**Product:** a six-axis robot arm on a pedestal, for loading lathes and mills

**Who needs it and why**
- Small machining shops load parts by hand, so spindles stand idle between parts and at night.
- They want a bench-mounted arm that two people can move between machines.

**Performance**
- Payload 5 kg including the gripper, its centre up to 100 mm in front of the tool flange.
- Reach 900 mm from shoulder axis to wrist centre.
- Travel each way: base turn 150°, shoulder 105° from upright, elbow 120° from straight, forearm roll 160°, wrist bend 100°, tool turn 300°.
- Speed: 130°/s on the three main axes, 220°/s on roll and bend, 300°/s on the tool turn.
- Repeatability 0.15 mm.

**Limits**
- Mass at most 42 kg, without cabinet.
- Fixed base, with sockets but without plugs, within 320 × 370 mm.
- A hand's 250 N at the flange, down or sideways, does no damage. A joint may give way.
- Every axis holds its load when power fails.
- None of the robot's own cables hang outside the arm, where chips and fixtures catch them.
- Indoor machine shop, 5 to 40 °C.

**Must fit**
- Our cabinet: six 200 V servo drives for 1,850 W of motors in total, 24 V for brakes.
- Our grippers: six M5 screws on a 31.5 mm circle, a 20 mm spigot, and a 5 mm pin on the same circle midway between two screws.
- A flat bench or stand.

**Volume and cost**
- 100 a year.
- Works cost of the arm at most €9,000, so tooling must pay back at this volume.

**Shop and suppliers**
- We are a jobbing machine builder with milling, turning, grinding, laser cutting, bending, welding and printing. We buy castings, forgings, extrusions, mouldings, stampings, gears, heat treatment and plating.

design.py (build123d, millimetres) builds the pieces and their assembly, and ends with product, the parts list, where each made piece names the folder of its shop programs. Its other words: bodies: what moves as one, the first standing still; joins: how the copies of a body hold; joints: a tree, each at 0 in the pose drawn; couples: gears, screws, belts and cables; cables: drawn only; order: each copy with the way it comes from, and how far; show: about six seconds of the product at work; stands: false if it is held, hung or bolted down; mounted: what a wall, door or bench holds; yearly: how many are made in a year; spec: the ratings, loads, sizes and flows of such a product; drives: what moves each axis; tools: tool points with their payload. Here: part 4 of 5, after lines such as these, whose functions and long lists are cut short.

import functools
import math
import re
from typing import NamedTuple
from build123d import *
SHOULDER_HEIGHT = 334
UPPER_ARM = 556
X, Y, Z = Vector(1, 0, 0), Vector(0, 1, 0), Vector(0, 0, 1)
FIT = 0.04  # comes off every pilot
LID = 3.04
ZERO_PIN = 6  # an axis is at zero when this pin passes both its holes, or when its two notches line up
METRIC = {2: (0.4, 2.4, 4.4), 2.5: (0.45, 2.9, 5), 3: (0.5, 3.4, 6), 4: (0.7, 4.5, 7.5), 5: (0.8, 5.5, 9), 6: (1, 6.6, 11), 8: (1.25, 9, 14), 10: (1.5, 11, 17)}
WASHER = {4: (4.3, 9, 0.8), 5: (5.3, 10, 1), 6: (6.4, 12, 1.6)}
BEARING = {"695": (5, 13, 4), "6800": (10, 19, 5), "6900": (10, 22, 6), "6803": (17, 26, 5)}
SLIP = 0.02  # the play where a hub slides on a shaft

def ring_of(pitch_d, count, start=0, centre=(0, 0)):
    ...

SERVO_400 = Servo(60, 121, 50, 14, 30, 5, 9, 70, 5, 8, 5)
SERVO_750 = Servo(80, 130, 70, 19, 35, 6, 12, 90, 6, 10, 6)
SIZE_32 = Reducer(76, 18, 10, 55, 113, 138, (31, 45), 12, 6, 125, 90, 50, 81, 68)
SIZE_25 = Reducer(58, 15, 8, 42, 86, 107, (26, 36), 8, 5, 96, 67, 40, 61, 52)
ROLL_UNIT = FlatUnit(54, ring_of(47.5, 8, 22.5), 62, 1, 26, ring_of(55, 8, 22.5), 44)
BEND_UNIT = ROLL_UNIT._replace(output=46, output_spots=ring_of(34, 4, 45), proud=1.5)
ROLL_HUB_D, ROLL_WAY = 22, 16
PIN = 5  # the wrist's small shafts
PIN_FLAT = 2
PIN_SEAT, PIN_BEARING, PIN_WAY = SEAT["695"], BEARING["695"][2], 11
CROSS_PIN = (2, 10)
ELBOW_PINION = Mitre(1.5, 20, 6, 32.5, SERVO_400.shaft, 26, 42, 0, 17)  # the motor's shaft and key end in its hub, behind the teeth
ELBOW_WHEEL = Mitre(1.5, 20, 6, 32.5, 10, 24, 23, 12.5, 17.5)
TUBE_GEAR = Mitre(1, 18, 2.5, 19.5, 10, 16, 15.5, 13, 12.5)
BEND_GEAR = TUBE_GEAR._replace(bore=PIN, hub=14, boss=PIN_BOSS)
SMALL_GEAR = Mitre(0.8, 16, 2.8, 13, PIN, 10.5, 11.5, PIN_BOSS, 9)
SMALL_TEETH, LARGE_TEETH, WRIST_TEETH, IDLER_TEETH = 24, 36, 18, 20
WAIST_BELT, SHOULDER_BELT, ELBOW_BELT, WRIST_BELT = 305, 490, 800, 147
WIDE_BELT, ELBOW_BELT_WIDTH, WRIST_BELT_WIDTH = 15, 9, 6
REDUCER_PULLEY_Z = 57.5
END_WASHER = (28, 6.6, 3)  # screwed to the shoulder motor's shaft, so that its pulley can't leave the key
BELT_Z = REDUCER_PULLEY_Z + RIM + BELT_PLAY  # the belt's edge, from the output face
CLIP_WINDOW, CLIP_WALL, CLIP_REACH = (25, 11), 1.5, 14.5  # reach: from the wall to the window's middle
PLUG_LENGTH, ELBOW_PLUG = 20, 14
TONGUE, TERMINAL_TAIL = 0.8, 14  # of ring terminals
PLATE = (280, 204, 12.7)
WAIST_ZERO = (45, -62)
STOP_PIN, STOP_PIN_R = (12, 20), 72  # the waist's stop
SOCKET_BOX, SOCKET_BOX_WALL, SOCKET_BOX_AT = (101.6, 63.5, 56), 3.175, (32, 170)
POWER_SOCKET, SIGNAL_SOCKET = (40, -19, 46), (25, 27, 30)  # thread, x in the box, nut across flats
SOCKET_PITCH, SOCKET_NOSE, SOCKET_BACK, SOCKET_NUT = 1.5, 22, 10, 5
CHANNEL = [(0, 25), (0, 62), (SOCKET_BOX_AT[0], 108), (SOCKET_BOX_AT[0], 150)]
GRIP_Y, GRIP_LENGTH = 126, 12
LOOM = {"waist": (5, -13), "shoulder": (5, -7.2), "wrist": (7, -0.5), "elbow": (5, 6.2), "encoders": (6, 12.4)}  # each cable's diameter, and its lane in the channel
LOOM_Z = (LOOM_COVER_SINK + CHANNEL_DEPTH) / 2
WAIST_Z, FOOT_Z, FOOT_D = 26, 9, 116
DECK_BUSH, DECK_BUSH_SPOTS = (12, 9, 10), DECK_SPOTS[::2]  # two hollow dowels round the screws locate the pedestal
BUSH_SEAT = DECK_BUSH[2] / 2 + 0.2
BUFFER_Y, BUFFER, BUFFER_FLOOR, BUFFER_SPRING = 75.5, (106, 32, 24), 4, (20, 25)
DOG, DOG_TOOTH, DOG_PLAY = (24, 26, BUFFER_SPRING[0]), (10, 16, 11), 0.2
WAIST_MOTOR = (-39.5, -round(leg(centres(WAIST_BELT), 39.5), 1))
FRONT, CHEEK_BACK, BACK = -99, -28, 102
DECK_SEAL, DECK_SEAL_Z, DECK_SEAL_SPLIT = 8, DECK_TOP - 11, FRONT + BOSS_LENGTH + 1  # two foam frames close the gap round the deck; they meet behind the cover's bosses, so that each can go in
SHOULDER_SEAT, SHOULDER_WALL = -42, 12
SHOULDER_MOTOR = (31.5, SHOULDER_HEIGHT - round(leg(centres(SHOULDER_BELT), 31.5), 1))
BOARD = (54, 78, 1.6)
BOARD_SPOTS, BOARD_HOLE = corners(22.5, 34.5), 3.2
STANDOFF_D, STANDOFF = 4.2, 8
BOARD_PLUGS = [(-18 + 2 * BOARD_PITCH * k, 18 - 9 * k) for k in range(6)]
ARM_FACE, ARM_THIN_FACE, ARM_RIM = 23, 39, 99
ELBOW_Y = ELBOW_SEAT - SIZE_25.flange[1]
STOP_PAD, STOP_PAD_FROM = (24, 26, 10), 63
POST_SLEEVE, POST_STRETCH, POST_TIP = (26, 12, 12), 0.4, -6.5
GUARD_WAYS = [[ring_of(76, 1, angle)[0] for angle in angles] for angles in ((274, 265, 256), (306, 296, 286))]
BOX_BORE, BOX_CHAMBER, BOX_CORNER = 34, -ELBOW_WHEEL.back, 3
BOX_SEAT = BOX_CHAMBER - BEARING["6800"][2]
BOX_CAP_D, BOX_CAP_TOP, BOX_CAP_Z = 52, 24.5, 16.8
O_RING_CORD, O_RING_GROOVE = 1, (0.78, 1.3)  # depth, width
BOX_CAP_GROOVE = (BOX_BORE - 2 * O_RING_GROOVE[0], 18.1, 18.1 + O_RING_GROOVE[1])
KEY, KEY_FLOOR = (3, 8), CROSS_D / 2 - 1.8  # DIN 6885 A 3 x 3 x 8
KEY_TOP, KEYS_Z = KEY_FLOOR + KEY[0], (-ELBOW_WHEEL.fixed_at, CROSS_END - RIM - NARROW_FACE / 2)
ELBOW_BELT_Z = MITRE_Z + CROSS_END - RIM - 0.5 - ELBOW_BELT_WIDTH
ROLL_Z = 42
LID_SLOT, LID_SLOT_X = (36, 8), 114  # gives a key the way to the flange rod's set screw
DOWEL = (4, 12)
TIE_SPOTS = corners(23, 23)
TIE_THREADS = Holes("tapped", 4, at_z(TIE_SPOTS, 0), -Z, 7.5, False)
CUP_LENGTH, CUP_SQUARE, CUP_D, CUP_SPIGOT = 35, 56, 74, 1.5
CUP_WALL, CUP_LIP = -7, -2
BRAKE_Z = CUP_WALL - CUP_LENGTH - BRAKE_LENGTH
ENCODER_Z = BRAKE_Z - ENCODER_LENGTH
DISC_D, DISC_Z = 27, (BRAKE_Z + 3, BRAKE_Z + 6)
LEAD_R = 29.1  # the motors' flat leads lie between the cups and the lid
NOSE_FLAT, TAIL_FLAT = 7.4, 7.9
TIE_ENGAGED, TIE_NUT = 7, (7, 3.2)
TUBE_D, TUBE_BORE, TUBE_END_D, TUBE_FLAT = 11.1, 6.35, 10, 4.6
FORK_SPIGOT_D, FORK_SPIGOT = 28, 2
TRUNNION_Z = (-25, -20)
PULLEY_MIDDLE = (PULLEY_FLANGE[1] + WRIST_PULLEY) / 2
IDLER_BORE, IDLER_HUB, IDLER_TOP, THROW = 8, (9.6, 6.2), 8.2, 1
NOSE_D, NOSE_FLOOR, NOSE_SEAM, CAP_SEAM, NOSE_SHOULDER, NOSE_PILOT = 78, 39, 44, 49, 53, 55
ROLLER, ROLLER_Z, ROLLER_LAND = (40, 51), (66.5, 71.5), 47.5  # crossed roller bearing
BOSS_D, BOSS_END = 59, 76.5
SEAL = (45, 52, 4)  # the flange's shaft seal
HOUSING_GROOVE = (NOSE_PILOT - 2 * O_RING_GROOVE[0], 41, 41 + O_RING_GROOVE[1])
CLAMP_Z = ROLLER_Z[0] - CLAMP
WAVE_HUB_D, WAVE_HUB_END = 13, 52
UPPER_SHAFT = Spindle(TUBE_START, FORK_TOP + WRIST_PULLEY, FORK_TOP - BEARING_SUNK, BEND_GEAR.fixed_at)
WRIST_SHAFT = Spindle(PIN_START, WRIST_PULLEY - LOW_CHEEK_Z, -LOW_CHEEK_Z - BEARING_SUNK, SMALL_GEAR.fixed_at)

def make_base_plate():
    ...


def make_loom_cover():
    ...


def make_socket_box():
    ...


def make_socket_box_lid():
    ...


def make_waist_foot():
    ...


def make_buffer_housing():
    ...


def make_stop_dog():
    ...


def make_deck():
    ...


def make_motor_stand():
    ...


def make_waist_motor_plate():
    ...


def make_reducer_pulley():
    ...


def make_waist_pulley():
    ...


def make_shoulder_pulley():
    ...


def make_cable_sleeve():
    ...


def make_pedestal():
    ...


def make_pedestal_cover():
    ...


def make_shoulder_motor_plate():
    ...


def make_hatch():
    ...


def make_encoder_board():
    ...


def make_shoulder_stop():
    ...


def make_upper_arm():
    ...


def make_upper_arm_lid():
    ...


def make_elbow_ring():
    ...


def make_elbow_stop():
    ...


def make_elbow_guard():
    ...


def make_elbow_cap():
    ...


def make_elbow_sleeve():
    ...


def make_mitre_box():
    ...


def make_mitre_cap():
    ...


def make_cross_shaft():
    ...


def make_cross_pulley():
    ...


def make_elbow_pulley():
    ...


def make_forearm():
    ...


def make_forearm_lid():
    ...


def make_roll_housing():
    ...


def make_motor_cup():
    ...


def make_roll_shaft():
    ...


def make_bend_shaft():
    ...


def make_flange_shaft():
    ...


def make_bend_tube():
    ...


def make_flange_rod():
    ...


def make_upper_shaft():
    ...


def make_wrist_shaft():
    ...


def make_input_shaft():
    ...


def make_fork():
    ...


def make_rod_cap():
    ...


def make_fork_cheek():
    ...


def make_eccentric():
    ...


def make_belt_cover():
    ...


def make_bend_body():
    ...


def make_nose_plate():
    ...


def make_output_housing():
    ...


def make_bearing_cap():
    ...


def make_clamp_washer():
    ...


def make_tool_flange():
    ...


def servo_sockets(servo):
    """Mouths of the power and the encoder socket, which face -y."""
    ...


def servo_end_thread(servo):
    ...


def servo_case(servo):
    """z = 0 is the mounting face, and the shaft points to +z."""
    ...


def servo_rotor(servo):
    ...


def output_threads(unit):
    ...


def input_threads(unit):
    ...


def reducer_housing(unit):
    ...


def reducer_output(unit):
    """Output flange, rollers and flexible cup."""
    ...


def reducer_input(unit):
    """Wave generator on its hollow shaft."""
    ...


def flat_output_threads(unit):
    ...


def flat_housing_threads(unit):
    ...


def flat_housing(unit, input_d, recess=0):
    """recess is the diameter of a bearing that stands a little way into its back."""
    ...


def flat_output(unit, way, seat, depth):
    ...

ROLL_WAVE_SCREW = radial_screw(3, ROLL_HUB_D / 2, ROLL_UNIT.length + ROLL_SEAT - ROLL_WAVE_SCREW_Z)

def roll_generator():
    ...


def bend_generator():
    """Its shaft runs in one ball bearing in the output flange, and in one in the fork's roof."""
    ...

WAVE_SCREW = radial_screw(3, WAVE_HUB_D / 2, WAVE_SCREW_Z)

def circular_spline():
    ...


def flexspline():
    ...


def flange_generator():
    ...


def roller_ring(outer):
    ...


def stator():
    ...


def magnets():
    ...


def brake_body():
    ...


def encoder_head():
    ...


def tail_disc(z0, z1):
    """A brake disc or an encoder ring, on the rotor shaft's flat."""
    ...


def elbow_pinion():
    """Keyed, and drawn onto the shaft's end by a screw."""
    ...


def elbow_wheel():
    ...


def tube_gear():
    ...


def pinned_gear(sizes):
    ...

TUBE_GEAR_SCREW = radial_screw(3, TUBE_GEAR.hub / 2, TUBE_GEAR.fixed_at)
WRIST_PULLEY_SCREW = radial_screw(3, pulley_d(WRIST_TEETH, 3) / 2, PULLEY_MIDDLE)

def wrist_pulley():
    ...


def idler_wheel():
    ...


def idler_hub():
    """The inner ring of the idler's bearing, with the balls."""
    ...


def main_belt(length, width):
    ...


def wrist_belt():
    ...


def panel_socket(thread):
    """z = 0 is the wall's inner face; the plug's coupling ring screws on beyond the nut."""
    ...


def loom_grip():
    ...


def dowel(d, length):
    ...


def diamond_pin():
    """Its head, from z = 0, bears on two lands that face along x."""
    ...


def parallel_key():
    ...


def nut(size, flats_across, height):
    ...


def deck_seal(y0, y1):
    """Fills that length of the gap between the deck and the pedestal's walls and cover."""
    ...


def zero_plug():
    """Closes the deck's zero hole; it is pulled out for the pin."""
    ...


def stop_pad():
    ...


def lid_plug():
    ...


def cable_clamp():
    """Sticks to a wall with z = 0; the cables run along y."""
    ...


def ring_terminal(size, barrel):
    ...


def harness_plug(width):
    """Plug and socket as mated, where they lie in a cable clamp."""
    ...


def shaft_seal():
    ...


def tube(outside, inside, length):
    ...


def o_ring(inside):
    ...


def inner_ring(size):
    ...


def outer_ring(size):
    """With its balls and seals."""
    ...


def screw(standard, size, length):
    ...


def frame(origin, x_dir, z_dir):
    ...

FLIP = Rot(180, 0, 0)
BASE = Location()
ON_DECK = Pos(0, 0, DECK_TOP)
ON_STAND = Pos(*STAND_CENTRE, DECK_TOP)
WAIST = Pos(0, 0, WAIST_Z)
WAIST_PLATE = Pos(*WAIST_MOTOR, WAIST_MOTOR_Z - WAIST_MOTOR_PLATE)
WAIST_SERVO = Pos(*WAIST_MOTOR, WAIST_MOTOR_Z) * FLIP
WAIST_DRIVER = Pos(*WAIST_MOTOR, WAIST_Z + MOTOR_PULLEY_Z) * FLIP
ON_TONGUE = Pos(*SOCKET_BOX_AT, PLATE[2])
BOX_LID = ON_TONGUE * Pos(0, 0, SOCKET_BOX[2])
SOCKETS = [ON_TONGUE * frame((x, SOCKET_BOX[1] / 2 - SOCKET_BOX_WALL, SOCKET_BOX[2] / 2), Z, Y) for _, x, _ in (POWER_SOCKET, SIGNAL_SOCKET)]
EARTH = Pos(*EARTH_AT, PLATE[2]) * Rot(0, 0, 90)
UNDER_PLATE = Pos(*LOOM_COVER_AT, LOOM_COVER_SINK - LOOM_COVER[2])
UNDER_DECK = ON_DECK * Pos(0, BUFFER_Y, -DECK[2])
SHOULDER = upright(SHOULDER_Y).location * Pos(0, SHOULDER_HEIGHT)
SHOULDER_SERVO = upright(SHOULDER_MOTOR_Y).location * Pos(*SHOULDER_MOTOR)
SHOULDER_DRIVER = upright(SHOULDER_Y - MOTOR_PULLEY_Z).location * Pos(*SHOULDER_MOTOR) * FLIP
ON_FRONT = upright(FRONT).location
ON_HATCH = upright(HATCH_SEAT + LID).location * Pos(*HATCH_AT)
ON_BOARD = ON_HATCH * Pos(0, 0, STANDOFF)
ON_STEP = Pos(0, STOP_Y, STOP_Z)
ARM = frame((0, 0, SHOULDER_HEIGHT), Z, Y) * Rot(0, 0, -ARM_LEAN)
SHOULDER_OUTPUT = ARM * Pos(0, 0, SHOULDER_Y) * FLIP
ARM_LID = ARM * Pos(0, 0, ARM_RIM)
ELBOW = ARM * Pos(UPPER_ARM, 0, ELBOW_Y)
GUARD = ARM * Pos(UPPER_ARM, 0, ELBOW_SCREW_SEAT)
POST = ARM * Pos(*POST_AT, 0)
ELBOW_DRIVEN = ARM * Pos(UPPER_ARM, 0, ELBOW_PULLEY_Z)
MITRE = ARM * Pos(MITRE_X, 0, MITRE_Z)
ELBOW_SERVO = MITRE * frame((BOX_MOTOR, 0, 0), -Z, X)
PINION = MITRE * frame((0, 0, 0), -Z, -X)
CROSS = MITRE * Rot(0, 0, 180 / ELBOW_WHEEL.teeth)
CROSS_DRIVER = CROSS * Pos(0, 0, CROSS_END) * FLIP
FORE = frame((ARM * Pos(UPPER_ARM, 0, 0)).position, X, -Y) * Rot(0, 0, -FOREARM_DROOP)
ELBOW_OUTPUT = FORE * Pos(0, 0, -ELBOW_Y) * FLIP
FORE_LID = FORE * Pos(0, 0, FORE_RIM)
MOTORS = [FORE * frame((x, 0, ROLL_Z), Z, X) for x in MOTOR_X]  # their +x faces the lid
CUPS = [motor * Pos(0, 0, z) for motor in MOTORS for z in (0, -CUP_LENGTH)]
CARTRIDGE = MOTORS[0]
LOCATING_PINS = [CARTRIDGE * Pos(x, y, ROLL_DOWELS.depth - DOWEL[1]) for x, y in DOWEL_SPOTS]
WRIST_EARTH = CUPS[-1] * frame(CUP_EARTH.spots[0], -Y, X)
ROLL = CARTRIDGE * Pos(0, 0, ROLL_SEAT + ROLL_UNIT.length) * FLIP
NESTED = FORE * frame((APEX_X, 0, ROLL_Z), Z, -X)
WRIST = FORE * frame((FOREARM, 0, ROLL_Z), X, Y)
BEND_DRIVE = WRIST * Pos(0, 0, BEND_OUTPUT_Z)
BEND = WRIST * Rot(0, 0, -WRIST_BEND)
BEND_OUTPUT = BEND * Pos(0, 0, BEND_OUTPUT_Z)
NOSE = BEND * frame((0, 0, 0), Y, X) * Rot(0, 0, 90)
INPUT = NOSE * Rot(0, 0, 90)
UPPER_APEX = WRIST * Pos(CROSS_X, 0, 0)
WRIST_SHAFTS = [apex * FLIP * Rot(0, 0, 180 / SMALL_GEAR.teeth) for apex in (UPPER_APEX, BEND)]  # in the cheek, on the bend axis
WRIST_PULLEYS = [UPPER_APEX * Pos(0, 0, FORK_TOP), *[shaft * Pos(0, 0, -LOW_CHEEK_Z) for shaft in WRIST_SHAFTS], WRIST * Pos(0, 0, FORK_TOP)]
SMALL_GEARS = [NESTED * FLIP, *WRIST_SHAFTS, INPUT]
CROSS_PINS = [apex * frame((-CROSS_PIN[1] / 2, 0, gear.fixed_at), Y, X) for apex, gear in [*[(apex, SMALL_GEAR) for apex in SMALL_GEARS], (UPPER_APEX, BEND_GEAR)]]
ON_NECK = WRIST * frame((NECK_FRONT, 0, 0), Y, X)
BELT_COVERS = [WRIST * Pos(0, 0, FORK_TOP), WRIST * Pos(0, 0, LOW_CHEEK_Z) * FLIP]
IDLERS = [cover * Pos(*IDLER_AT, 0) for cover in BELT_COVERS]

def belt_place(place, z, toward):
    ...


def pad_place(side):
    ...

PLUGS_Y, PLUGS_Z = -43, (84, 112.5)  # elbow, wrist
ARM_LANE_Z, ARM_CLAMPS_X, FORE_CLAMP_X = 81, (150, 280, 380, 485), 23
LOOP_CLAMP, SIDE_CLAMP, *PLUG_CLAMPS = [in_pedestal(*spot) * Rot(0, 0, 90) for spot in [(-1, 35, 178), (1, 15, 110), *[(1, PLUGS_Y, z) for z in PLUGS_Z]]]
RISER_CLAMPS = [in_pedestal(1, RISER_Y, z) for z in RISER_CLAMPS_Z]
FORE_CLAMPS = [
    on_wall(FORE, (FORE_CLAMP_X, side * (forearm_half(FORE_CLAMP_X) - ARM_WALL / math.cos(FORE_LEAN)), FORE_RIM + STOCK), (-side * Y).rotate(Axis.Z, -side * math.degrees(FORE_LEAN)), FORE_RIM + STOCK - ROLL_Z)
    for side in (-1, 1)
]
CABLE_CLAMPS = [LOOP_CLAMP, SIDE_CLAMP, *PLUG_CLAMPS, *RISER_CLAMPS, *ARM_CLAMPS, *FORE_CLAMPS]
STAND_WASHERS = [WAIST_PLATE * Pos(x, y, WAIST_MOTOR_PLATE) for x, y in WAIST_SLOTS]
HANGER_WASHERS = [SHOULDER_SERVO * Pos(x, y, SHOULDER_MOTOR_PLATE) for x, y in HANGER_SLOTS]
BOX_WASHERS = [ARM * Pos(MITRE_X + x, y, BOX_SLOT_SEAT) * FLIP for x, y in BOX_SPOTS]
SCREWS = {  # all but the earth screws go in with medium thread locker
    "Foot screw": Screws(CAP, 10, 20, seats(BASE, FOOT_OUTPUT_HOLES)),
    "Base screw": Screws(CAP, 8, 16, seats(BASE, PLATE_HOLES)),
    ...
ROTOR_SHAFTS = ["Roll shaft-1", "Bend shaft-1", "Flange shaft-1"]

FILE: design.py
BEARINGS = {
    "6800": [(MITRE * Pos(0, 0, BOX_SEAT), "Mitre box-1", "Cross shaft-1")],
    "6900": [(MITRE * Pos(0, 0, BOX_CAP_Z), "Mitre cap-1", "Cross shaft-1"), (NESTED * Pos(0, 0, TUBE_GEAR.back), "Fork-1", "Bend tube-1")],
    "6803": [(cup * Pos(0, 0, CUP_WALL), f"Motor cup-{k + 1}", ROTOR_SHAFTS[k // 2]) for k, cup in enumerate(CUPS)] + [(WRIST * Pos(0, 0, TRUNNION_Z[0]), "Fork cheek-1", "Bend body-1")],
    "695": [
        (SMALL_GEARS[0] * Pos(0, 0, SMALL_GEAR.back), "Rod cap-1", "Flange rod-1"),
        *[(UPPER_APEX * Pos(0, 0, z), "Fork-1", "Upper shaft-1") for z in (BEND_GEAR.back, UPPER_SHAFT.flat_from - PIN_BEARING)],
        *[(shaft * Pos(0, 0, z), holder, f"Wrist shaft-{k + 1}") for k, (shaft, holder) in enumerate(zip(WRIST_SHAFTS, ("Fork cheek-1", "Bend body-1"))) for z in (SMALL_GEAR.back, WRIST_SHAFT.flat_from - PIN_BEARING)],
        *[(NOSE * Pos(0, 0, z), "Nose plate-1", "Input shaft-1") for z in (SMALL_GEAR.back, NOSE_FLOOR - PIN_BEARING)],
        (WRIST * Pos(0, 0, UPPER_SHAFT.flat_from - PIN_BEARING), "Fork-1", "Bend wave generator-1"),
        (BEND_OUTPUT, "Bend flexspline-1", "Bend wave generator-1"),
    ],
}


def fitted(name):
    *kind, places = SCREWS[name]
    return [place * screw(*kind) for place in places]


if __name__ == "__main__":
    assembly = Compound(children=[
        BASE * make_base_plate(),  # Base plate-1
        BASE * make_waist_foot(),  # Waist foot-1
        Pos(0, -STOP_PIN_R, 0) * dowel(*STOP_PIN),  # Stop pin-1
        ON_TONGUE * make_socket_box(),  # Socket box-1
        BOX_LID * make_socket_box_lid(),  # Socket box lid-1
        SOCKETS[0] * panel_socket(POWER_SOCKET[0]),  # Power socket-1
        SOCKETS[0] * Pos(0, 0, SOCKET_BOX_WALL) * nut(*POWER_SOCKET[::2], SOCKET_NUT),  # Power socket nut-1
        SOCKETS[1] * panel_socket(SIGNAL_SOCKET[0]),  # Signal socket-1
        SOCKETS[1] * Pos(0, 0, SOCKET_BOX_WALL) * nut(*SIGNAL_SOCKET[::2], SOCKET_NUT),  # Signal socket nut-1
        Pos(SOCKET_BOX_AT[0], GRIP_Y, LOOM_Z) * loom_grip(),  # Loom grip-1
        UNDER_PLATE * make_loom_cover(),  # Loom cover-1
        EARTH * ring_terminal(4, 4 * TONGUE),  # Earth terminal-1
        WRIST_EARTH * ring_terminal(3, 3 * TONGUE),  # Wrist earth terminal-1
        PLUG_CLAMPS[0] * harness_plug(ELBOW_PLUG),  # Elbow plug-1
        *[clamp * harness_plug(CLIP_WINDOW[0]) for clamp in (PLUG_CLAMPS[1], *FORE_CLAMPS)],  # Harness plug
        *[place * cable_clamp() for place in CABLE_CLAMPS],  # Cable clamp
        WAIST * reducer_housing(SIZE_32),  # Waist reducer housing-1
        WAIST * reducer_output(SIZE_32),  # Waist flexspline-1
        WAIST * reducer_input(SIZE_32),  # Waist wave generator-1
        *[joint * make_cable_sleeve() for joint in (WAIST, SHOULDER)],  # Cable sleeve
        *[joint * Pos(0, 0, REDUCER_PULLEY_Z) * make_reducer_pulley() for joint in (WAIST, SHOULDER)],  # Reducer pulley
        ON_DECK * make_deck(),  # Deck-1
        BASE * deck_seal(DECK_SEAL_SPLIT, BACK),  # Deck seal-1
        BASE * deck_seal(FRONT, DECK_SEAL_SPLIT),  # Front seal-1
        ON_DECK * Pos(*WAIST_ZERO, 0) * zero_plug(),  # Zero plug-1
        *[ON_DECK * Pos(x, y, -BUSH_SEAT) * tube(*DECK_BUSH) for x, y in DECK_BUSH_SPOTS],  # Hollow dowel
        UNDER_DECK * make_buffer_housing(),  # Buffer housing-1
        UNDER_DECK * Pos(0, 0, -DOG[2]) * make_stop_dog(),  # Stop dog-1
        *[UNDER_DECK * frame((side * DOG[0] / 2, 0, -DOG[2] / 2), Y, side * X) * tube(BUFFER_SPRING[0], 0, BUFFER_SPRING[1]) for side in (-1, 1)],  # Waist buffer
        ON_STAND * make_motor_stand(),  # Motor stand-1
        WAIST_PLATE * make_waist_motor_plate(),  # Waist motor plate-1
        WAIST_SERVO * servo_case(SERVO_400),  # Waist motor-1
        WAIST_SERVO * servo_rotor(SERVO_400),  # Waist motor rotor-1
        WAIST_DRIVER * make_waist_pulley(),  # Waist pulley-1
        belt_place(WAIST, BELT_Z, WAIST_MOTOR) * main_belt(WAIST_BELT, WIDE_BELT),  # Waist belt-1
        BASE * make_pedestal(),  # Pedestal-1
        ON_FRONT * make_pedestal_cover(),  # Pedestal cover-1
        ON_HATCH * make_hatch(),  # Hatch-1
        *[ON_HATCH * Pos(x, y) * tube(STANDOFF_D, 3, STANDOFF) for x, y in BOARD_SPOTS],  # Standoff
        ON_BOARD * make_encoder_board(),  # Encoder board-1
        ON_STEP * make_shoulder_stop(),  # Shoulder stop-1
        *[pad_place(side) * stop_pad() for side in (-1, 1)],  # Stop pad
        SHOULDER * reducer_housing(SIZE_32),  # Shoulder reducer housing-1
        SHOULDER_OUTPUT * reducer_output(SIZE_32),  # Shoulder flexspline-1
        SHOULDER * reducer_input(SIZE_32),  # Shoulder wave generator-1
        SHOULDER_SERVO * make_shoulder_motor_plate(),  # Shoulder motor plate-1
        SHOULDER_SERVO * servo_case(SERVO_750),  # Shoulder motor-1
        SHOULDER_SERVO * servo_rotor(SERVO_750),  # Shoulder motor rotor-1
        SHOULDER_DRIVER * make_shoulder_pulley(),  # Shoulder pulley-1
        SHOULDER_SERVO * Pos(0, 0, SERVO_750.shaft_length) * tube(*END_WASHER),  # End washer-1
        belt_place(SHOULDER, BELT_Z, (SHOULDER_MOTOR[0], SHOULDER_MOTOR[1] - SHOULDER_HEIGHT)) * main_belt(SHOULDER_BELT, WIDE_BELT),  # Shoulder belt-1
        ARM * make_upper_arm(),  # Upper arm-1
        ARM_LID * make_upper_arm_lid(),  # Upper arm lid-1
        ARM_LID * Pos(UPPER_ARM, 0, LID) * make_elbow_cap(),  # Elbow cap-1
        ELBOW * Pos(0, 0, SIZE_25.flange[0]) * make_elbow_ring(),  # Elbow ring-1
        POST * make_elbow_stop(),  # Elbow stop-1
        POST * Pos(0, 0, POST_TIP) * tube(*POST_SLEEVE),  # Elbow buffer-1
        GUARD * make_elbow_guard(),  # Elbow guard-1
        ELBOW * reducer_housing(SIZE_25),  # Elbow reducer housing-1
        ELBOW_OUTPUT * reducer_output(SIZE_25),  # Elbow flexspline-1
        ELBOW * reducer_input(SIZE_25),  # Elbow wave generator-1
        ELBOW * make_elbow_sleeve(),  # Elbow sleeve-1
        ELBOW_DRIVEN * make_elbow_pulley(),  # Elbow pulley-1
        belt_place(ELBOW, ELBOW_BELT_Z - ELBOW_Y, (-1, 0)) * main_belt(ELBOW_BELT, ELBOW_BELT_WIDTH),  # Elbow belt-1
        MITRE * make_mitre_box(),  # Mitre box-1
        MITRE * make_mitre_cap(),  # Mitre cap-1
        MITRE * Pos(0, 0, sum(BOX_CAP_GROOVE[1:]) / 2) * o_ring(BOX_BORE - 2 * O_RING_CORD),  # Mitre O-ring-1
        CROSS * make_cross_shaft(),  # Cross shaft-1
        *[CROSS * Pos(0, 0, z) * parallel_key() for z in KEYS_Z],  # Key
        CROSS_DRIVER * make_cross_pulley(),  # Cross pulley-1
        CROSS * FLIP * elbow_wheel(),  # Elbow mitre wheel-1
        PINION * elbow_pinion(),  # Elbow mitre pinion-1
        ELBOW_SERVO * servo_case(SERVO_400),  # Elbow motor-1
        ELBOW_SERVO * servo_rotor(SERVO_400),  # Elbow motor rotor-1
        FORE * make_forearm(),  # Forearm-1
        FORE_LID * make_forearm_lid(),  # Forearm lid-1
        FORE_LID * lid_plug(),  # Lid plug-1
        CARTRIDGE * make_roll_housing(),  # Roll housing-1
        LOCATING_PINS[0] * dowel(*DOWEL),  # Dowel-1
        LOCATING_PINS[1] * diamond_pin(),  # Diamond pin-1
        ROLL * flat_housing(ROLL_UNIT, ROLL_HUB_D),  # Roll reducer housing-1
        ROLL * flat_output(ROLL_UNIT, ROLL_WAY, FORK_SPIGOT_D, FORK_SPIGOT),  # Roll flexspline-1
        ROLL * roll_generator(),  # Roll wave generator-1
        *[cup * make_motor_cup() for cup in CUPS],  # Motor cup
        *[CUPS[-1] * Pos(x, y, -CUP_LENGTH) * FLIP * nut(4, *TIE_NUT) for x, y in TIE_SPOTS],  # Tie nut
        *[motor * stator() for motor in MOTORS],  # Wrist stator
        *[motor * magnets() for motor in MOTORS],  # Wrist rotor
        *[motor * brake_body() for motor in MOTORS],  # Wrist brake
        *[motor * tail_disc(*DISC_Z) for motor in MOTORS],  # Brake disc
        *[motor * encoder_head() for motor in MOTORS],  # Wrist encoder
        *[motor * tail_disc(ENCODER_Z, BRAKE_Z - 1) for motor in MOTORS],  # Encoder ring
        MOTORS[0] * make_roll_shaft(),  # Roll shaft-1
        MOTORS[1] * make_bend_shaft(),  # Bend shaft-1
        MOTORS[2] * make_flange_shaft(),  # Flange shaft-1
        NESTED * make_bend_tube(),  # Bend tube-1
        NESTED * make_flange_rod(),  # Flange rod-1
        ON_NECK * make_rod_cap(),  # Rod cap-1
        NESTED * tube_gear(),  # Tube gear-1
        UPPER_APEX * pinned_gear(BEND_GEAR),  # Bend gear-1
        *[apex * pinned_gear(SMALL_GEAR) for apex in SMALL_GEARS],  # Small gear
        *[place * dowel(*CROSS_PIN) for place in CROSS_PINS],  # Cross pin
        UPPER_APEX * make_upper_shaft(),  # Upper shaft-1
        *[shaft * make_wrist_shaft() for shaft in WRIST_SHAFTS],  # Wrist shaft
        *[pulley * wrist_pulley() for pulley in WRIST_PULLEYS],  # Wrist pulley
        *[cover * Pos(0, 0, PULLEY_MIDDLE - WRIST_BELT_WIDTH / 2) * wrist_belt() for cover in BELT_COVERS],  # Wrist belt
        *[idler * idler_wheel() for idler in IDLERS],  # Idler wheel
        *[idler * idler_hub() for idler in IDLERS],  # Idler hub
        *[idler * make_eccentric() for idler in IDLERS],  # Eccentric
        *[cover * make_belt_cover() for cover in BELT_COVERS],  # Belt cover
        WRIST * make_fork(),  # Fork-1
        WRIST * make_fork_cheek(),  # Fork cheek-1
        BEND_DRIVE * flat_housing(BEND_UNIT, PIN_WAY, BEARING["695"][1]),  # Bend reducer housing-1
        BEND_OUTPUT * flat_output(BEND_UNIT, PIN_WAY, BEARING["695"][1] + SLIP, PIN_BEARING),  # Bend flexspline-1
        BEND_DRIVE * bend_generator(),  # Bend wave generator-1
        BEND * make_bend_body(),  # Bend body-1
        NOSE * make_nose_plate(),  # Nose plate-1
        INPUT * make_input_shaft(),  # Input shaft-1
        NOSE * make_output_housing(),  # Output housing-1
        NOSE * Pos(0, 0, sum(HOUSING_GROOVE[1:]) / 2) * o_ring(NOSE_PILOT - 2 * O_RING_CORD),  # Nose O-ring-1
        NOSE * circular_spline(),  # Flange circular spline-1
        NOSE * flexspline(),  # Flange flexspline-1
        INPUT * flange_generator(),  # Flange wave generator-1
        NOSE * roller_ring(True),  # Flange bearing outer ring-1
        NOSE * roller_ring(False),  # Flange bearing inner ring-1
        NOSE * make_bearing_cap(),  # Bearing cap-1
        NOSE * Pos(0, 0, BOSS_END - SEAL[2]) * shaft_seal(),  # Flange seal-1
        NOSE * Pos(0, 0, CLAMP_Z) * make_clamp_washer(),  # Clamp washer-1
        NOSE * make_tool_flange(),  # Tool flange-1
        *[place * outer_ring("695") for place, *_ in BEARINGS["695"]],  # Bearing 695 outer ring
        *[place * inner_ring("695") for place, *_ in BEARINGS["695"]],  # Bearing 695 inner ring
        *[place * outer_ring("6800") for place, *_ in BEARINGS["6800"]],  # Bearing 6800 outer ring
        *[place * inner_ring("6800") for place, *_ in BEARINGS["6800"]],  # Bearing 6800 inner ring
        *[place * outer_ring("6803") for place, *_ in BEARINGS["6803"]],  # Bearing 6803 outer ring
        *[place * inner_ring("6803") for place, *_ in BEARINGS["6803"]],  # Bearing 6803 inner ring
        *[place * outer_ring("6900") for place, *_ in BEARINGS["6900"]],  # Bearing 6900 outer ring
        *[place * inner_ring("6900") for place, *_ in BEARINGS["6900"]],  # Bearing 6900 inner ring
        *[place * tube(WASHER[6][1], WASHER[6][0], WASHER[6][2]) for place in STAND_WASHERS + BOX_WASHERS],  # Washer M6
        *[place * tube(WASHER[5][1], WASHER[5][0], WASHER[5][2]) for place in HANGER_WASHERS],  # Washer M5
        *fitted("Foot screw"),  # Foot screw
        *fitted("Base screw"),  # Base screw
        *fitted("Earth screw"),  # Earth screw
        *fitted("Socket box screw"),  # Socket box screw
        *fitted("Loom cover screw"),  # Loom cover screw
        *fitted("Buffer screw"),  # Buffer screw
        *fitted("Waist reducer screw"),  # Waist reducer screw
        *fitted("Waist pulley screw"),  # Waist pulley screw
        *fitted("Deck screw"),  # Deck screw
        *fitted("Stand screw"),  # Stand screw
        *fitted("Waist tension screw"),  # Waist tension screw
        *fitted("Waist motor screw"),  # Waist motor screw
        *fitted("Waist set screw"),  # Waist set screw
        *fitted("Shoulder reducer screw"),  # Shoulder reducer screw
        *fitted("Shoulder pulley screw"),  # Shoulder pulley screw
        *fitted("Shoulder tension screw"),  # Shoulder tension screw
        *fitted("Shoulder motor screw"),  # Shoulder motor screw
        *fitted("Shoulder set screw"),  # Shoulder set screw
        *fitted("Shoulder end screw"),  # Shoulder end screw
        *fitted("Stop screw"),  # Stop screw
        *fitted("Board screw"),  # Board screw
        *fitted("Hatch screw"),  # Hatch screw
        *fitted("Cover screw"),  # Cover screw
        *fitted("Arm screw"),  # Arm screw
        *fitted("Elbow reducer screw"),  # Elbow reducer screw
        *fitted("Elbow pulley screw"),  # Elbow pulley screw
        *fitted("Elbow motor screw"),  # Elbow motor screw
        *fitted("Elbow tension screw"),  # Elbow tension screw
        *fitted("Mitre cap screw"),  # Mitre cap screw
        *fitted("Mitre grease plug"),  # Mitre grease plug
        *fitted("Pinion screw"),  # Pinion screw
        *fitted("Cross set screw"),  # Cross set screw
        *fitted("Elbow stop screw"),  # Elbow stop screw
        *fitted("Guard screw"),  # Guard screw
        *fitted("Elbow cap screw"),  # Elbow cap screw
        *fitted("Arm lid screw"),  # Arm lid screw
        *fitted("Forearm screw"),  # Forearm screw
        *fitted("Forearm lid screw"),  # Forearm lid screw
        *fitted("Cartridge screw"),  # Cartridge screw
        *fitted("Roll reducer screw"),  # Roll reducer screw
        *fitted("Roll set screw"),  # Roll set screw
        *fitted("Roll grease plug"),  # Roll grease plug
        *fitted("Cup plug"),  # Cup plug
        *fitted("Tie rod"),  # Tie rod
        *fitted("Brake screw"),  # Brake screw
        *fitted("Wrist earth screw"),  # Wrist earth screw
        *fitted("Tube set screw"),  # Tube set screw
        *fitted("Rod set screw"),  # Rod set screw
        *fitted("Tube gear set screw"),  # Tube gear set screw
        *fitted("Pulley set screw"),  # Pulley set screw
        *fitted("Generator set screw"),  # Generator set screw
        *fitted("Fork screw"),  # Fork screw
        *fitted("Bend reducer screw"),  # Bend reducer screw
        *fitted("Rod cap screw"),  # Rod cap screw
        *fitted("Idler screw"),  # Idler screw
        *fitted("Cheek screw"),  # Cheek screw
        *fitted("Belt cover screw"),  # Belt cover screw
        *fitted("Bend body screw"),  # Bend body screw
        *fitted("Nose screw"),  # Nose screw
        *fitted("Housing screw"),  # Housing screw
        *fitted("Spline screw"),  # Spline screw
        *fitted("Flexspline screw"),  # Flexspline screw
    ])


# ================================================================ The product
PAINT = "#8f8b88 paint"

A356, A5052, A6061, A7075 = "aluminium A356", "aluminium 5052-H32", "aluminium 6061-T6", "aluminium 7075-T6"  # the castings come from the foundry in temper T6
S235, DC01, C45, ALLOY, ACETAL = "mild steel S235", "steel DC01", "steel C45", "alloy steel 42CrMo4", "acetal (POM)"
MADE = [
    (S235, PAINT, ["Base plate"]),
    (A356, PAINT, ["Pedestal", "Upper arm", "Forearm"]),
    (A5052, PAINT, ["Pedestal cover", "Hatch", "Upper arm lid", "Forearm lid", "Socket box lid"]),
    (A6061, PAINT, ["Socket box", "Shoulder stop", "Elbow ring", "Elbow cap", "Roll housing", "Belt cover"]),
    (A7075, PAINT, ["Elbow stop", "Fork", "Fork cheek", "Rod cap", "Bend body", "Nose plate", "Output housing", "Bearing cap"]),
    (A7075, "aluminium", ["Waist foot", "Buffer housing"]),
    (A6061, "aluminium", ["Deck", "Motor stand", "Waist motor plate", "Shoulder motor plate", "Mitre box", "Mitre cap", "Motor cup"]),
    (A6061, "aluminium", ["Reducer pulley", "Waist pulley", "Shoulder pulley", "Elbow pulley", "Cross pulley"]),
    (ALLOY, "steel", ["Cross shaft", "Roll shaft", "Bend shaft", "Flange shaft", "Bend tube"]),
    ("hardened shaft steel", "steel", ["Flange rod", "Upper shaft", "Wrist shaft", "Input shaft"]),  # bought as ground stock, h6
    (C45, "zinc steel", ["Stop dog", "Eccentric", "Tool flange"]),
    (DC01, "zinc steel", ["Loom cover"]),
    ("spring steel", "steel", ["Clamp washer"]),
    (ACETAL, "white plastic", ["Cable sleeve", "Elbow sleeve"]),
    ("PETG", "black plastic", ["Elbow guard"]),
    ("FR4", "green plastic", ["Encoder board"]),
]
WAIST_RATIO, SHOULDER_RATIO, ELBOW_RATIO, ROLL_RATIO, BEND_RATIO, FLANGE_RATIO = 100, 120, 100, 80, 80, 80


def point(place, *local):
    return [round(v, 3) for v in (place * Pos(*local)).position]


def way(place, direction=Z):
    return [round(v, 5) for v in (place * Pos(direction)).position - place.position]


def threads(*patterns):
    return [{"male": False, "d": h.size, "pitch": METRIC[h.size][0], "from": list(spot), "to": list(spot - h.out * h.depth)} for h in patterns for spot in h.spots]


def bought(name, grams, *tapped, finish="steel", material="steel"):
    return {"bought": name, "grams": grams, "finish": finish, "material": material} | ({"threads": threads(*tapped)} if tapped else {})


def reducer_pieces(joint, unit, size, ratio, grams):
    name = f"hollow strain wave reducer, size {size}, {ratio}:1, with crossed roller bearing, input shaft on two ball bearings, and lip seals"
    return {
        f"{joint} reducer housing": bought(name, grams[0]),
        f"{joint} flexspline": bought(name, grams[1], output_threads(unit)),
        f"{joint} wave generator": bought(name, grams[2], input_threads(unit)),
    }


def flat_pieces(joint, unit, size, ratio, grams, *hub_threads):
    name = f"flat strain wave reducer, size {size}, {ratio}:1, with crossed roller bearing and lip seal"
    return {
        f"{joint} reducer housing": bought(name, grams[0], flat_housing_threads(unit)),
        f"{joint} flexspline": bought(name, grams[1], flat_output_threads(unit)),
        f"{joint} wave generator": bought(name, grams[2], *hub_threads),
    }


def servo_pieces(joint, servo, rating, grams):
    name = f"AC servo motor 200 V {rating} 3000 rpm (5000 at most), with 24 V brake, 17-bit absolute encoder and thermal protector"
    return {f"{joint} motor": bought(name, grams[0], finish="black paint", material="aluminium"), f"{joint} motor rotor": bought(name, grams[1], servo_end_thread(servo))}


def gear_piece(gear, fixing, grams, *tapped):
    return bought(f"hardened mitre gear, module {gear.module}, {gear.teeth} teeth, bore {gear.bore} with {fixing}", grams, *tapped)


def socket_pieces(name, socket, rating, grams):
    """A keyed round socket and its jam nut."""
    thread = {"d": socket[0], "pitch": SOCKET_PITCH, "from": [0, 0, 0]}
    return {
        name: bought(f"keyed round panel socket M{socket[0]}, {rating}", grams) | {"threads": [thread | {"male": True, "to": [0, 0, SOCKET_BOX_WALL + SOCKET_NOSE]}]},
        f"{name} nut": bought(f"jam nut M{socket[0]}x{SOCKET_PITCH}", grams / 6) | {"threads": [thread | {"male": False, "to": [0, 0, SOCKET_NUT]}]},
    }


def buffer_piece(shape, sizes, grams):
    return bought(f"polyurethane buffer {shape} {' x '.join(map(str, sizes))}, 92 Shore A", grams, finish="black rubber", material="TPU")


def belt_piece(length, pitch, width, grams):
    return bought(f"toothed belt HTD {length}-{pitch}M-{width}", grams, finish="black rubber", material="rubber")


FRAMELESS = "frameless servo motor 200 V 100 W 0.32 N m 3000 rpm (5000 at most), 50 x 22, with thermal protector"
BRAKE = "spring-applied brake 24 V 5 W 0.35 N m"
ENCODER = "hollow multi-turn absolute encoder 5 V, 17 bits"
GEAR_SET = f"strain wave reducer gear set, size 14, {FLANGE_RATIO}:1"
CROSSED_ROLLER = f"crossed roller bearing {ROLLER[0]} x {ROLLER[1]} x {ROLLER_Z[1] - ROLLER_Z[0]}"
IDLER = f"flanged idler pulley HTD 3M, {IDLER_TEETH} teeth, on its ball bearing, bore {IDLER_BORE}"
PLUG = "keyed, latching in-line plug and socket"
PAINTED_OVER = ("Cover screw", "Arm lid screw", "Forearm lid screw", "Roll grease plug", "Bend reducer screw", "Belt cover screw", "Housing screw")
PIECES = {
    **{name: {"folder": name.lower().replace(" ", "_"), "material": material, "finish": finish} for material, finish, names in MADE for name in names},
    **{name: {"bought": f"{s.standard} M{s.size}x{s.length}"} | ({"finish": PAINT} if name in PAINTED_OVER else {}) for name, s in SCREWS.items()},
    **{f"Bearing {size} {part} ring": {"bought": f"BEARING {size}"} for size in BEARINGS for part in ("outer", "inner")},
    **reducer_pieces("Waist", SIZE_32, 32, WAIST_RATIO, (2050, 750, 500)),
    **reducer_pieces("Shoulder", SIZE_32, 32, SHOULDER_RATIO, (2050, 750, 500)),
    **reducer_pieces("Elbow", SIZE_25, 25, ELBOW_RATIO, (1000, 330, 270)),
    **flat_pieces("Roll", ROLL_UNIT, 17, ROLL_RATIO, (240, 150, 90), ROLL_WAVE_SCREW._replace(depth=ROLL_HUB_D / 2 - NOSE_FLAT)),
    **flat_pieces("Bend", BEND_UNIT, 17, BEND_RATIO, (240, 150, 90)),
    **servo_pieces("Waist", SERVO_400, "400 W 1.27 N m", (1150, 350)),
    **servo_pieces("Shoulder", SERVO_750, "750 W 2.39 N m", (2200, 700)),
    **servo_pieces("Elbow", SERVO_400, "400 W 1.27 N m", (1150, 350)),
    "Wrist stator": bought(FRAMELESS, 165, finish="copper"),
    "Wrist rotor": bought(FRAMELESS, 55),
    "Wrist brake": bought(BRAKE, 70, finish="blackened steel"),
    "Brake disc": bought(BRAKE, 8),
    "Wrist encoder": bought(ENCODER, 10, finish="green plastic", material="FR4"),
    "Encoder ring": bought(ENCODER, 8),
    "Flange circular spline": bought(GEAR_SET, 42),
    "Flange flexspline": bought(GEAR_SET, 20),
    "Flange wave generator": bought(GEAR_SET, 38, WAVE_SCREW._replace(depth=WAVE_HUB_D / 2 - PIN_FLAT)),
    "Flange bearing outer ring": bought(CROSSED_ROLLER, 15),
    "Flange bearing inner ring": bought(CROSSED_ROLLER, 15),
    "Elbow mitre pinion": gear_piece(ELBOW_PINION, "keyway", 90),
    "Elbow mitre wheel": gear_piece(ELBOW_WHEEL, "keyway", 36),
    "Tube gear": gear_piece(TUBE_GEAR, "flat", 7, TUBE_GEAR_SCREW._replace(depth=TUBE_GEAR.hub / 2 - TUBE_FLAT)),
    "Bend gear": gear_piece(BEND_GEAR, "pin hole", 8),
    "Small gear": gear_piece(SMALL_GEAR, "pin hole", 3.4),
    "Wrist pulley": bought(f"pulley HTD 3M, {WRIST_TEETH} teeth, one flange, bore {PIN} with flat", 3.4, WRIST_PULLEY_SCREW._replace(depth=WRIST_PULLEY_SCREW.depth - PIN_FLAT), finish="aluminium", material="aluminium"),
    "Idler wheel": bought(IDLER, 4, finish="aluminium"),
    "Idler hub": bought(IDLER, 1.2),
    "Waist belt": belt_piece(WAIST_BELT, 5, WIDE_BELT, 18),
    "Shoulder belt": belt_piece(SHOULDER_BELT, 5, WIDE_BELT, 29),
    "Elbow belt": belt_piece(ELBOW_BELT, 5, ELBOW_BELT_WIDTH, 28),
    "Wrist belt": belt_piece(WRIST_BELT, 3, WRIST_BELT_WIDTH, 2),
    **socket_pieces("Power socket", POWER_SOCKET, "37 poles, 500 V 13 A", 120),
    **socket_pieces("Signal socket", SIGNAL_SOCKET, "14 poles, 50 V 3 A", 48),
    "Loom grip": bought(f"split cable grip for {len(LOOM)} cables", 2, finish="black rubber", material="rubber NBR"),
    "Elbow plug": bought(f"{PLUG}, 6 poles, 600 V 13 A", 6, finish="black plastic", material="PA6"),
    "Harness plug": bought(f"{PLUG}, 16 poles, 600 V 5 A", 9, finish="black plastic", material="PA6"),
    "Flange seal": bought("radial shaft seal {} x {} x {}, NBR".format(*SEAL), 4, finish="black rubber", material="rubber NBR"),
    "Wrist earth terminal": bought("ring terminal M3", 0.6, material="copper"),
    "Lid plug": bought(f"oval blanking plug {LID_SLOT[0]} x {LID_SLOT[1]}", 2, finish="black rubber", material="rubber"),
    **{name: bought(f"pair of closed-cell neoprene foam frames, {DECK_SEAL} thick, cut 1 mm larger than the gap", grams, finish="black rubber", material="rubber") for name, grams in (("Deck seal", 4), ("Front seal", 2))},
    "Zero plug": bought(f"round blanking plug {ZERO_PIN}", 0.5, finish="black rubber", material="rubber"),
    "Earth terminal": bought("ring terminal M4", 1, material="copper"),
    "Cable clamp": bought("cable clamp {} x {} with tie, to bond on with epoxy".format(*CLIP_WINDOW), 2, finish="black plastic", material="PA6"),
    "Stop pad": buffer_piece("pad", STOP_PAD, 7),
    "Waist buffer": buffer_piece("rod", BUFFER_SPRING, 9),
    "Elbow buffer": buffer_piece("sleeve", POST_SLEEVE, 6),
    "Hollow dowel": bought("hollow dowel {} x {} x {}".format(*DECK_BUSH), 4),
    "End washer": bought("shaft end washer {} x {} x {}".format(*END_WASHER), 14),
    "Key": bought(f"parallel key DIN 6885 A {KEY[0]} x {KEY[0]} x {KEY[1]}", 0.5),
    "Stop pin": {"bought": "ISO2338 {}x{}".format(*STOP_PIN)},
    "Cross pin": {"bought": "ISO2338 {}x{}".format(*CROSS_PIN)},
    "Standoff": {"bought": f"STANDOFF M3x{STANDOFF}"},
    "Dowel": {"bought": "ISO2338 {}x{}".format(*DOWEL)},
    "Diamond pin": bought(f"diamond locating pin, hardened, shank {DOWEL[0]} m6, head {DOWEL[0] - FIT}, {DOWEL[1]} long", 1),
    "Tie nut": {"bought": "ISO4032 M4"},
    "Washer M5": {"bought": "ISO7089 M5"},
    "Washer M6": {"bought": "ISO7089 M6"},
    "Mitre O-ring": {"bought": f"ORING {BOX_BORE - 2 * O_RING_CORD}x{O_RING_CORD}"},
    "Nose O-ring": {"bought": f"ORING {NOSE_PILOT - 2 * O_RING_CORD}x{O_RING_CORD}"},
}
PIECES["Roll housing"]["threads"] = threads(TIE_THREADS)


def copies(names):
    """Spells out "Deck, Deck screw, Motor cup-1-6": a name alone is its one copy, or every screw of that name."""
    found = []
    for name in names.split(", "):
        piece, first, last = re.fullmatch(r"(.*?)(?:-(\d+))?(?:-(\d+))?", name).groups()
        count = len(SCREWS[piece].seats) if piece in SCREWS else 1
        found += [f"{piece}-{k}" for k in range(int(first or 1), int(last or first or count) + 1)]
    return found


def rotor_parts(k):
    return f"{ROTOR_SHAFTS[k - 1]}, Wrist rotor-{k}, Brake disc-{k}, Encoder ring-{k}"


LINKS = {
    "base": "Base plate, Waist foot, Waist flexspline, Cable sleeve-1, Stop pin, Socket box, Socket box lid, Power socket, Power socket nut, Signal socket, Signal socket nut, Loom grip, Loom cover, "
    "Foot screw, Base screw, Socket box screw, Loom cover screw, Earth terminal, Earth screw",
    "pedestal": "Pedestal, Pedestal cover, Deck, Deck seal, Front seal, Zero plug, Hollow dowel-1-2, Waist reducer housing, Buffer housing, Stop dog, Waist buffer-1-2, Buffer screw, Elbow plug, Harness plug-1, "
    "Motor stand, Waist motor plate, Waist motor, Waist belt, Hatch, Standoff-1-4, Encoder board, Cable clamp-1-7, "
    "Shoulder stop, Stop pad-1-2, Shoulder reducer housing, Shoulder motor plate, Shoulder motor, Shoulder belt, Washer M6-1-2, Washer M5-1-4, Waist reducer screw, Deck screw, Stand screw, "
    "Waist tension screw, Waist motor screw, Shoulder reducer screw, Shoulder tension screw, Shoulder motor screw, Stop screw, Board screw, Hatch screw, Cover screw",
    "upper arm": "Upper arm, Upper arm lid, Shoulder flexspline, Cable sleeve-2, Elbow cap, Elbow ring, Elbow reducer housing, Elbow belt, Mitre box, Mitre cap, Mitre O-ring, Elbow motor, Cable clamp-8-11, "
    "Elbow stop, Elbow buffer, Elbow stop screw, Elbow guard, Guard screw, "
    "Washer M6-3-4, Arm screw, Elbow reducer screw, Elbow motor screw, Elbow tension screw, Mitre cap screw, Mitre grease plug, Elbow cap screw, Arm lid screw",
    "forearm": "Forearm, Forearm lid, Lid plug, Elbow flexspline, Elbow sleeve, Roll housing, Dowel, Diamond pin, Roll reducer housing, Motor cup-1-6, Tie rod, Tie nut-1-4, Wrist stator-1-3, "
    "Cable clamp-12-13, Harness plug-2-3, Wrist brake-1-3, Wrist encoder-1-3, Forearm screw, Forearm lid screw, Cartridge screw, Roll reducer screw, Roll grease plug, Cup plug, Brake screw, "
    "Wrist earth terminal, Wrist earth screw",
    "fork": "Fork, Fork cheek, Rod cap, Roll flexspline, Bend reducer housing, Wrist belt-1-2, Idler hub-1-2, Eccentric-1-2, Belt cover-1-2, "
    "Fork screw, Rod cap screw, Bend reducer screw, Idler screw, Cheek screw, Belt cover screw",
    "hand": "Bend body, Bend flexspline, Nose plate, Output housing, Bearing cap, Nose O-ring, Flange circular spline, Flange bearing outer ring, Flange seal, Bend body screw, Nose screw, Housing screw, Spline screw",
    "tool flange": "Tool flange, Flange flexspline, Flange bearing inner ring, Clamp washer, Flexspline screw",
    "waist input": "Waist wave generator, Reducer pulley-1, Waist pulley screw",
    "waist rotor": "Waist motor rotor, Waist pulley, Waist set screw",
    "shoulder input": "Shoulder wave generator, Reducer pulley-2, Shoulder pulley screw",
    "shoulder rotor": "Shoulder motor rotor, Shoulder pulley, Shoulder set screw, End washer, Shoulder end screw",
    "elbow input": "Elbow wave generator, Elbow pulley, Elbow pulley screw",
    "cross shaft": "Cross shaft, Cross pulley, Elbow mitre wheel, Key-1-2, Cross set screw",
    "elbow rotor": "Elbow motor rotor, Elbow mitre pinion, Pinion screw",
    "roll rotor": f"{rotor_parts(1)}, Roll wave generator, Roll set screw",
    "bend input": "Bend wave generator, Wrist pulley-4, Pulley set screw-4",
    "upper idler": "Idler wheel-1",
    "upper shaft": "Upper shaft, Bend gear, Cross pin-5, Wrist pulley-1, Pulley set screw-1",
    "bend rotor": f"{rotor_parts(2)}, Bend tube, Tube gear, Tube set screw, Tube gear set screw",
    "flange input": "Input shaft, Flange wave generator, Small gear-4, Cross pin-4, Generator set screw",
    "axis shaft": "Wrist shaft-2, Small gear-3, Cross pin-3, Wrist pulley-3, Pulley set screw-3",
    "lower idler": "Idler wheel-2",
    "lower shaft": "Wrist shaft-1, Small gear-2, Cross pin-2, Wrist pulley-2, Pulley set screw-2",
    "flange rotor": f"{rotor_parts(3)}, Flange rod, Small gear-1, Cross pin-1, Rod set screw",
}
RINGS = [(f"Bearing {size} {part} ring-{k + 1}", holder) for size, rows in BEARINGS.items() for k, (_, *holders) in enumerate(rows) for part, holder in zip(("outer", "inner"), holders)]
BONDED_RINGS = ("Bearing 695 outer ring-11", "Bearing 6803 inner ring-7")  # slid in with anaerobic retaining compound, as a press would bear on the bend reducer's rollers
BODIES = {body: copies(names) + [name for name, holder in RINGS if holder in copies(names)] for body, names in LINKS.items()}


def hinge(name, on, moves, place, axis=Z, limit=None, pose=0):
    return {"name": name, "type": "hinge", "on": on, "moves": moves, "at": point(place), "axis": way(place, axis)} | ({"range": [-limit - pose, limit - pose]} if limit else {})


def spindle(name, on, place):
    return hinge(name, on, name, place)


def geared(follows, drive, ratio, between, **how):
    return {"follows": follows, "drive": drive, "between": copies(between)} | ({"ratio": ratio} if ratio else {}) | how


def strain_wave(follows, joint, ratio):
    return geared(follows, joint.lower(), ratio, f"{joint} wave generator, {joint} flexspline", unit=True)


def driven(joint, by, rated, peak, speed, coupled=None):
    return {"joint": joint, "by": copies(by), "rated": rated, "peak": peak, "speed": speed, "brake": True} | ({"with": coupled} if coupled else {})


# ---------------------------------------------------------------- Harness
def cable(d, finish, *bends):
    """A cable along straight runs from corner to corner, each a body and a place; every corner is rounded."""
    radius, spots = BEND_RADIUS * d, [spot for _, spot in bends]
    ways = [(b - a).normalized() for a, b in zip(spots, spots[1:])]
    through = [(bends[0][0], spots[0], ways[0])]
    for (body, spot), come, go in zip(bends[1:], ways, ways[1:]):
        back = radius * math.tan(math.radians(come.get_angle(go)) / 2)
        through += [(body, spot - come * back, come), (body, spot + go * back, go)] if back > 0.01 else [(body, spot, go)]
    through.append((bends[-1][0], spots[-1], ways[-1]))
    return {"d": d, "finish": finish, "through": [[body, [round(v, 2) for v in spot], [round(v, 4) for v in heading]] for body, spot, heading in through]}


def run(body, place, *spots):
    return [(body, (place * Pos(*spot)).position) for spot in spots]


def to_socket(body, place, servo, k, *before):
    mouth = servo_sockets(servo)[k]
    return run(body, place, *[mouth + Vector(step) for step in before], mouth)


def window(clamp):
    """The middle of a cable clamp."""
    return Pos((clamp * Pos(0, 0, CLIP_REACH)).position)


BEND_RADIUS = 3.3  # times a cable's diameter
POWER, SIGNAL = "orange rubber", "blue rubber"
SOCKET_REAR = SOCKET_BOX[1] / 2 - SOCKET_BOX_WALL - SOCKET_BACK
PLUG_HEIGHT, UNDER_FOOT = BOARD[2] + 8, FOOT_Z - 4
WAIST_LOOP = {  # each cable's spot on its socket (x, z), in the sleeve (x, y, z where it turns off), in the loop (x, y, z) and in the loop's clamp (x, z)
    "waist": ((-27, 24), (-6.3, -1, 108), (-57, -25, 126), (2.4, 9.8)),
    "shoulder": ((-22, 32), (-3.5, 5, 109), (-63, 4, 125), (-2.8, -9.5)),
    "wrist": ((-16, 24), (0, -6, 114), (-63, -18, 140), (-1.7, 4.8)),
    "elbow": ((-10, 32), (3.5, 5, 116), (-64, -3, 137), (-2.8, -2)),
    "encoders": ((SIGNAL_SOCKET[1], 28), (6.3, -1, 118), (-56, -9, 136), (2.1, -5.8)),
}
SHOULDER_BUNDLE = ring_of(13, 8)
SLEEVE_ENTRY = (-89, -94)
ELBOW_BUNDLE = ring_of(12, 6, 30)
ELBOW_SPOTS, ELBOW_CROWN = ((5, 4, 3), (0, 1, 2)), (116, 111.5)  # power, encoder
SHELVES, FORE_LANE = (-8, -1, 6), 33.5  # the wrist motors' leads lie above each other, beside the cups


def through_waist(name):
    """From its socket through grip and channel, up the sleeve, and in a free loop to the first clamp."""
    (x, z), (u, v, top), loop, (du, dz) = WAIST_LOOP[name]
    lane, (_, first, second, _) = LOOM[name][1], CHANNEL
    mitre = lane * math.tan(math.atan2(second[0] - first[0], second[1] - first[1]) / 2)
    box = run("base", ON_TONGUE, (x, SOCKET_REAR, z), (x, 0.5, z), (lane, -14, LOOM_Z - PLATE[2]))
    channel = run("base", BASE, (second[0] + lane, second[1] - mitre, LOOM_Z), (lane, first[1] - mitre, UNDER_FOOT), (lane, 35, UNDER_FOOT), (u, v, UNDER_FOOT))
    clamp = window(LOOP_CLAMP).position + Vector(du, 0, dz)
    return box + channel + run("pedestal", BASE, (u, v, top), loop, (*loop[:2], clamp.Z), clamp - 6 * Y)


def past_loop_clamp(name, *spots):
    """The same, and on through the spots; None stands for the clamp's x or z."""
    clamp = window(LOOP_CLAMP).position + Vector(WAIST_LOOP[name][3][0], 0, WAIST_LOOP[name][3][1])
    return through_waist(name) + run("pedestal", BASE, *[(clamp.X if x is None else x, y, clamp.Z if z is None else z) for x, y, z in spots])


def to_plug(name, k, y, dz):
    """Down behind the loop, across under the shoulder motor, and forward to a plug."""
    side, plug = window(SIDE_CLAMP).position + Vector(1.8, 0, dz), window(PLUG_CLAMPS[k]).position
    return past_loop_clamp(name, (None, y, None), (None, y, side.Z), (side.X, y, side.Z), (side.X, 2, side.Z), (plug.X, PLUGS_Y + 19, plug.Z), (plug.X, PLUGS_Y + PLUG_LENGTH / 2, plug.Z))


def from_board(k, reach):
    return run("pedestal", ON_BOARD, (*BOARD_PLUGS[k], PLUG_HEIGHT), (*BOARD_PLUGS[k], reach))


def riser(k, lead):
    """Its spot in the rising clamps; k is 0 for the elbow and 1 to 3 for the wrist motors, lead 0 for power and 1 for an encoder."""
    return Vector((2.7, -3)[lead], 6 * (k - 1.5), 0)


def to_riser(k, lead):
    foot = window(RISER_CLAMPS[0]).position + riser(k, lead)
    if not lead:
        start = window(PLUG_CLAMPS[k > 0]).position + Vector(0, -PLUG_LENGTH / 2, 7 * (k - 2) * (k > 0))
        return run("pedestal", BASE, start, (foot.X, foot.Y, start.Z))
    side = window(SIDE_CLAMP).position + Vector(-3.7, 0, 4.5 * k - 4)
    under = run("pedestal", BASE, (-15, 42 - 4 * k, 121), (5, 42 - 4 * k, 121), (side.X, 42 - 4 * k, side.Z), (side.X, 0, side.Z))
    return from_board(4 - k, 40 + 4 * k) + under + run("pedestal", BASE, (54.5, -20, side.Z), (54.5, -55, side.Z), (foot.X, foot.Y, side.Z))


def through_shoulder(k, lead, height):
    """Up the pedestal's front and through the sleeve."""
    (u, v), y = SHOULDER_BUNDLE[(2 * k + lead + 4) % 8], SLEEVE_ENTRY[lead]
    rise = run("pedestal", window(RISER_CLAMPS[0]), riser(k, lead) - 4 * Z) + run("pedestal", window(RISER_CLAMPS[-1]), riser(k, lead) + 18 * Z)
    over = run("pedestal", BASE, (u, y, 296), (u, y, SHOULDER_HEIGHT + v), (u, SHOULDER_SEAT, SHOULDER_HEIGHT + v))
    return to_riser(k, lead) + rise + over + run("upper arm", BASE, (u, ARM_FACE, SHOULDER_HEIGHT + v), (u, height, SHOULDER_HEIGHT + v))


def to_elbow_motor(lead):
    height = point(ELBOW_SERVO, servo_sockets(SERVO_400)[lead])[1]
    return through_shoulder(0, lead, height) + run("upper arm", ARM, (45, -47, height)) + to_socket("upper arm", ELBOW_SERVO, SERVO_400, lead, (0, -19, 0))


def to_forearm(k, lead):
    """Along the upper arm, up outside the guard, through the elbow's sleeve, and in a loop round the forearm's rear to a plug."""
    height, lane, side = ARM_LANE_Z + 6 * (k - 1), (-39.5, -44.5)[lead], (-1, 1)[lead]
    way_up, (u, v), crown, shelf = GUARD_WAYS[lead][k], ELBOW_BUNDLE[ELBOW_SPOTS[lead][k]], ELBOW_CROWN[lead], ROLL_Z + SHELVES[k]
    axis = ARM * Pos(UPPER_ARM, 0, 0)
    arm = run("upper arm", ARM, (40, lane, height), (UPPER_ARM + way_up[0] - (25, 14)[lead], lane, height))
    elbow = run("upper arm", axis, (*way_up, height), (*way_up, crown), (u, v, crown))
    loop = run("forearm", axis, (u, v, -shelf)) + run("forearm", FORE, (-35, side * 8, shelf), (-27, side * FORE_LANE, shelf), (FORE_CLAMP_X - PLUG_LENGTH / 2, side * FORE_LANE, shelf))
    return through_shoulder(k + 1, lead, height) + arm + elbow + loop


def down_to_plug(x, side, shelf):
    return run("forearm", FORE, (x, side * FORE_LANE, ROLL_Z + LEAD_R), (x, side * FORE_LANE, ROLL_Z + shelf), (FORE_CLAMP_X + PLUG_LENGTH / 2, side * FORE_LANE, ROLL_Z + shelf))
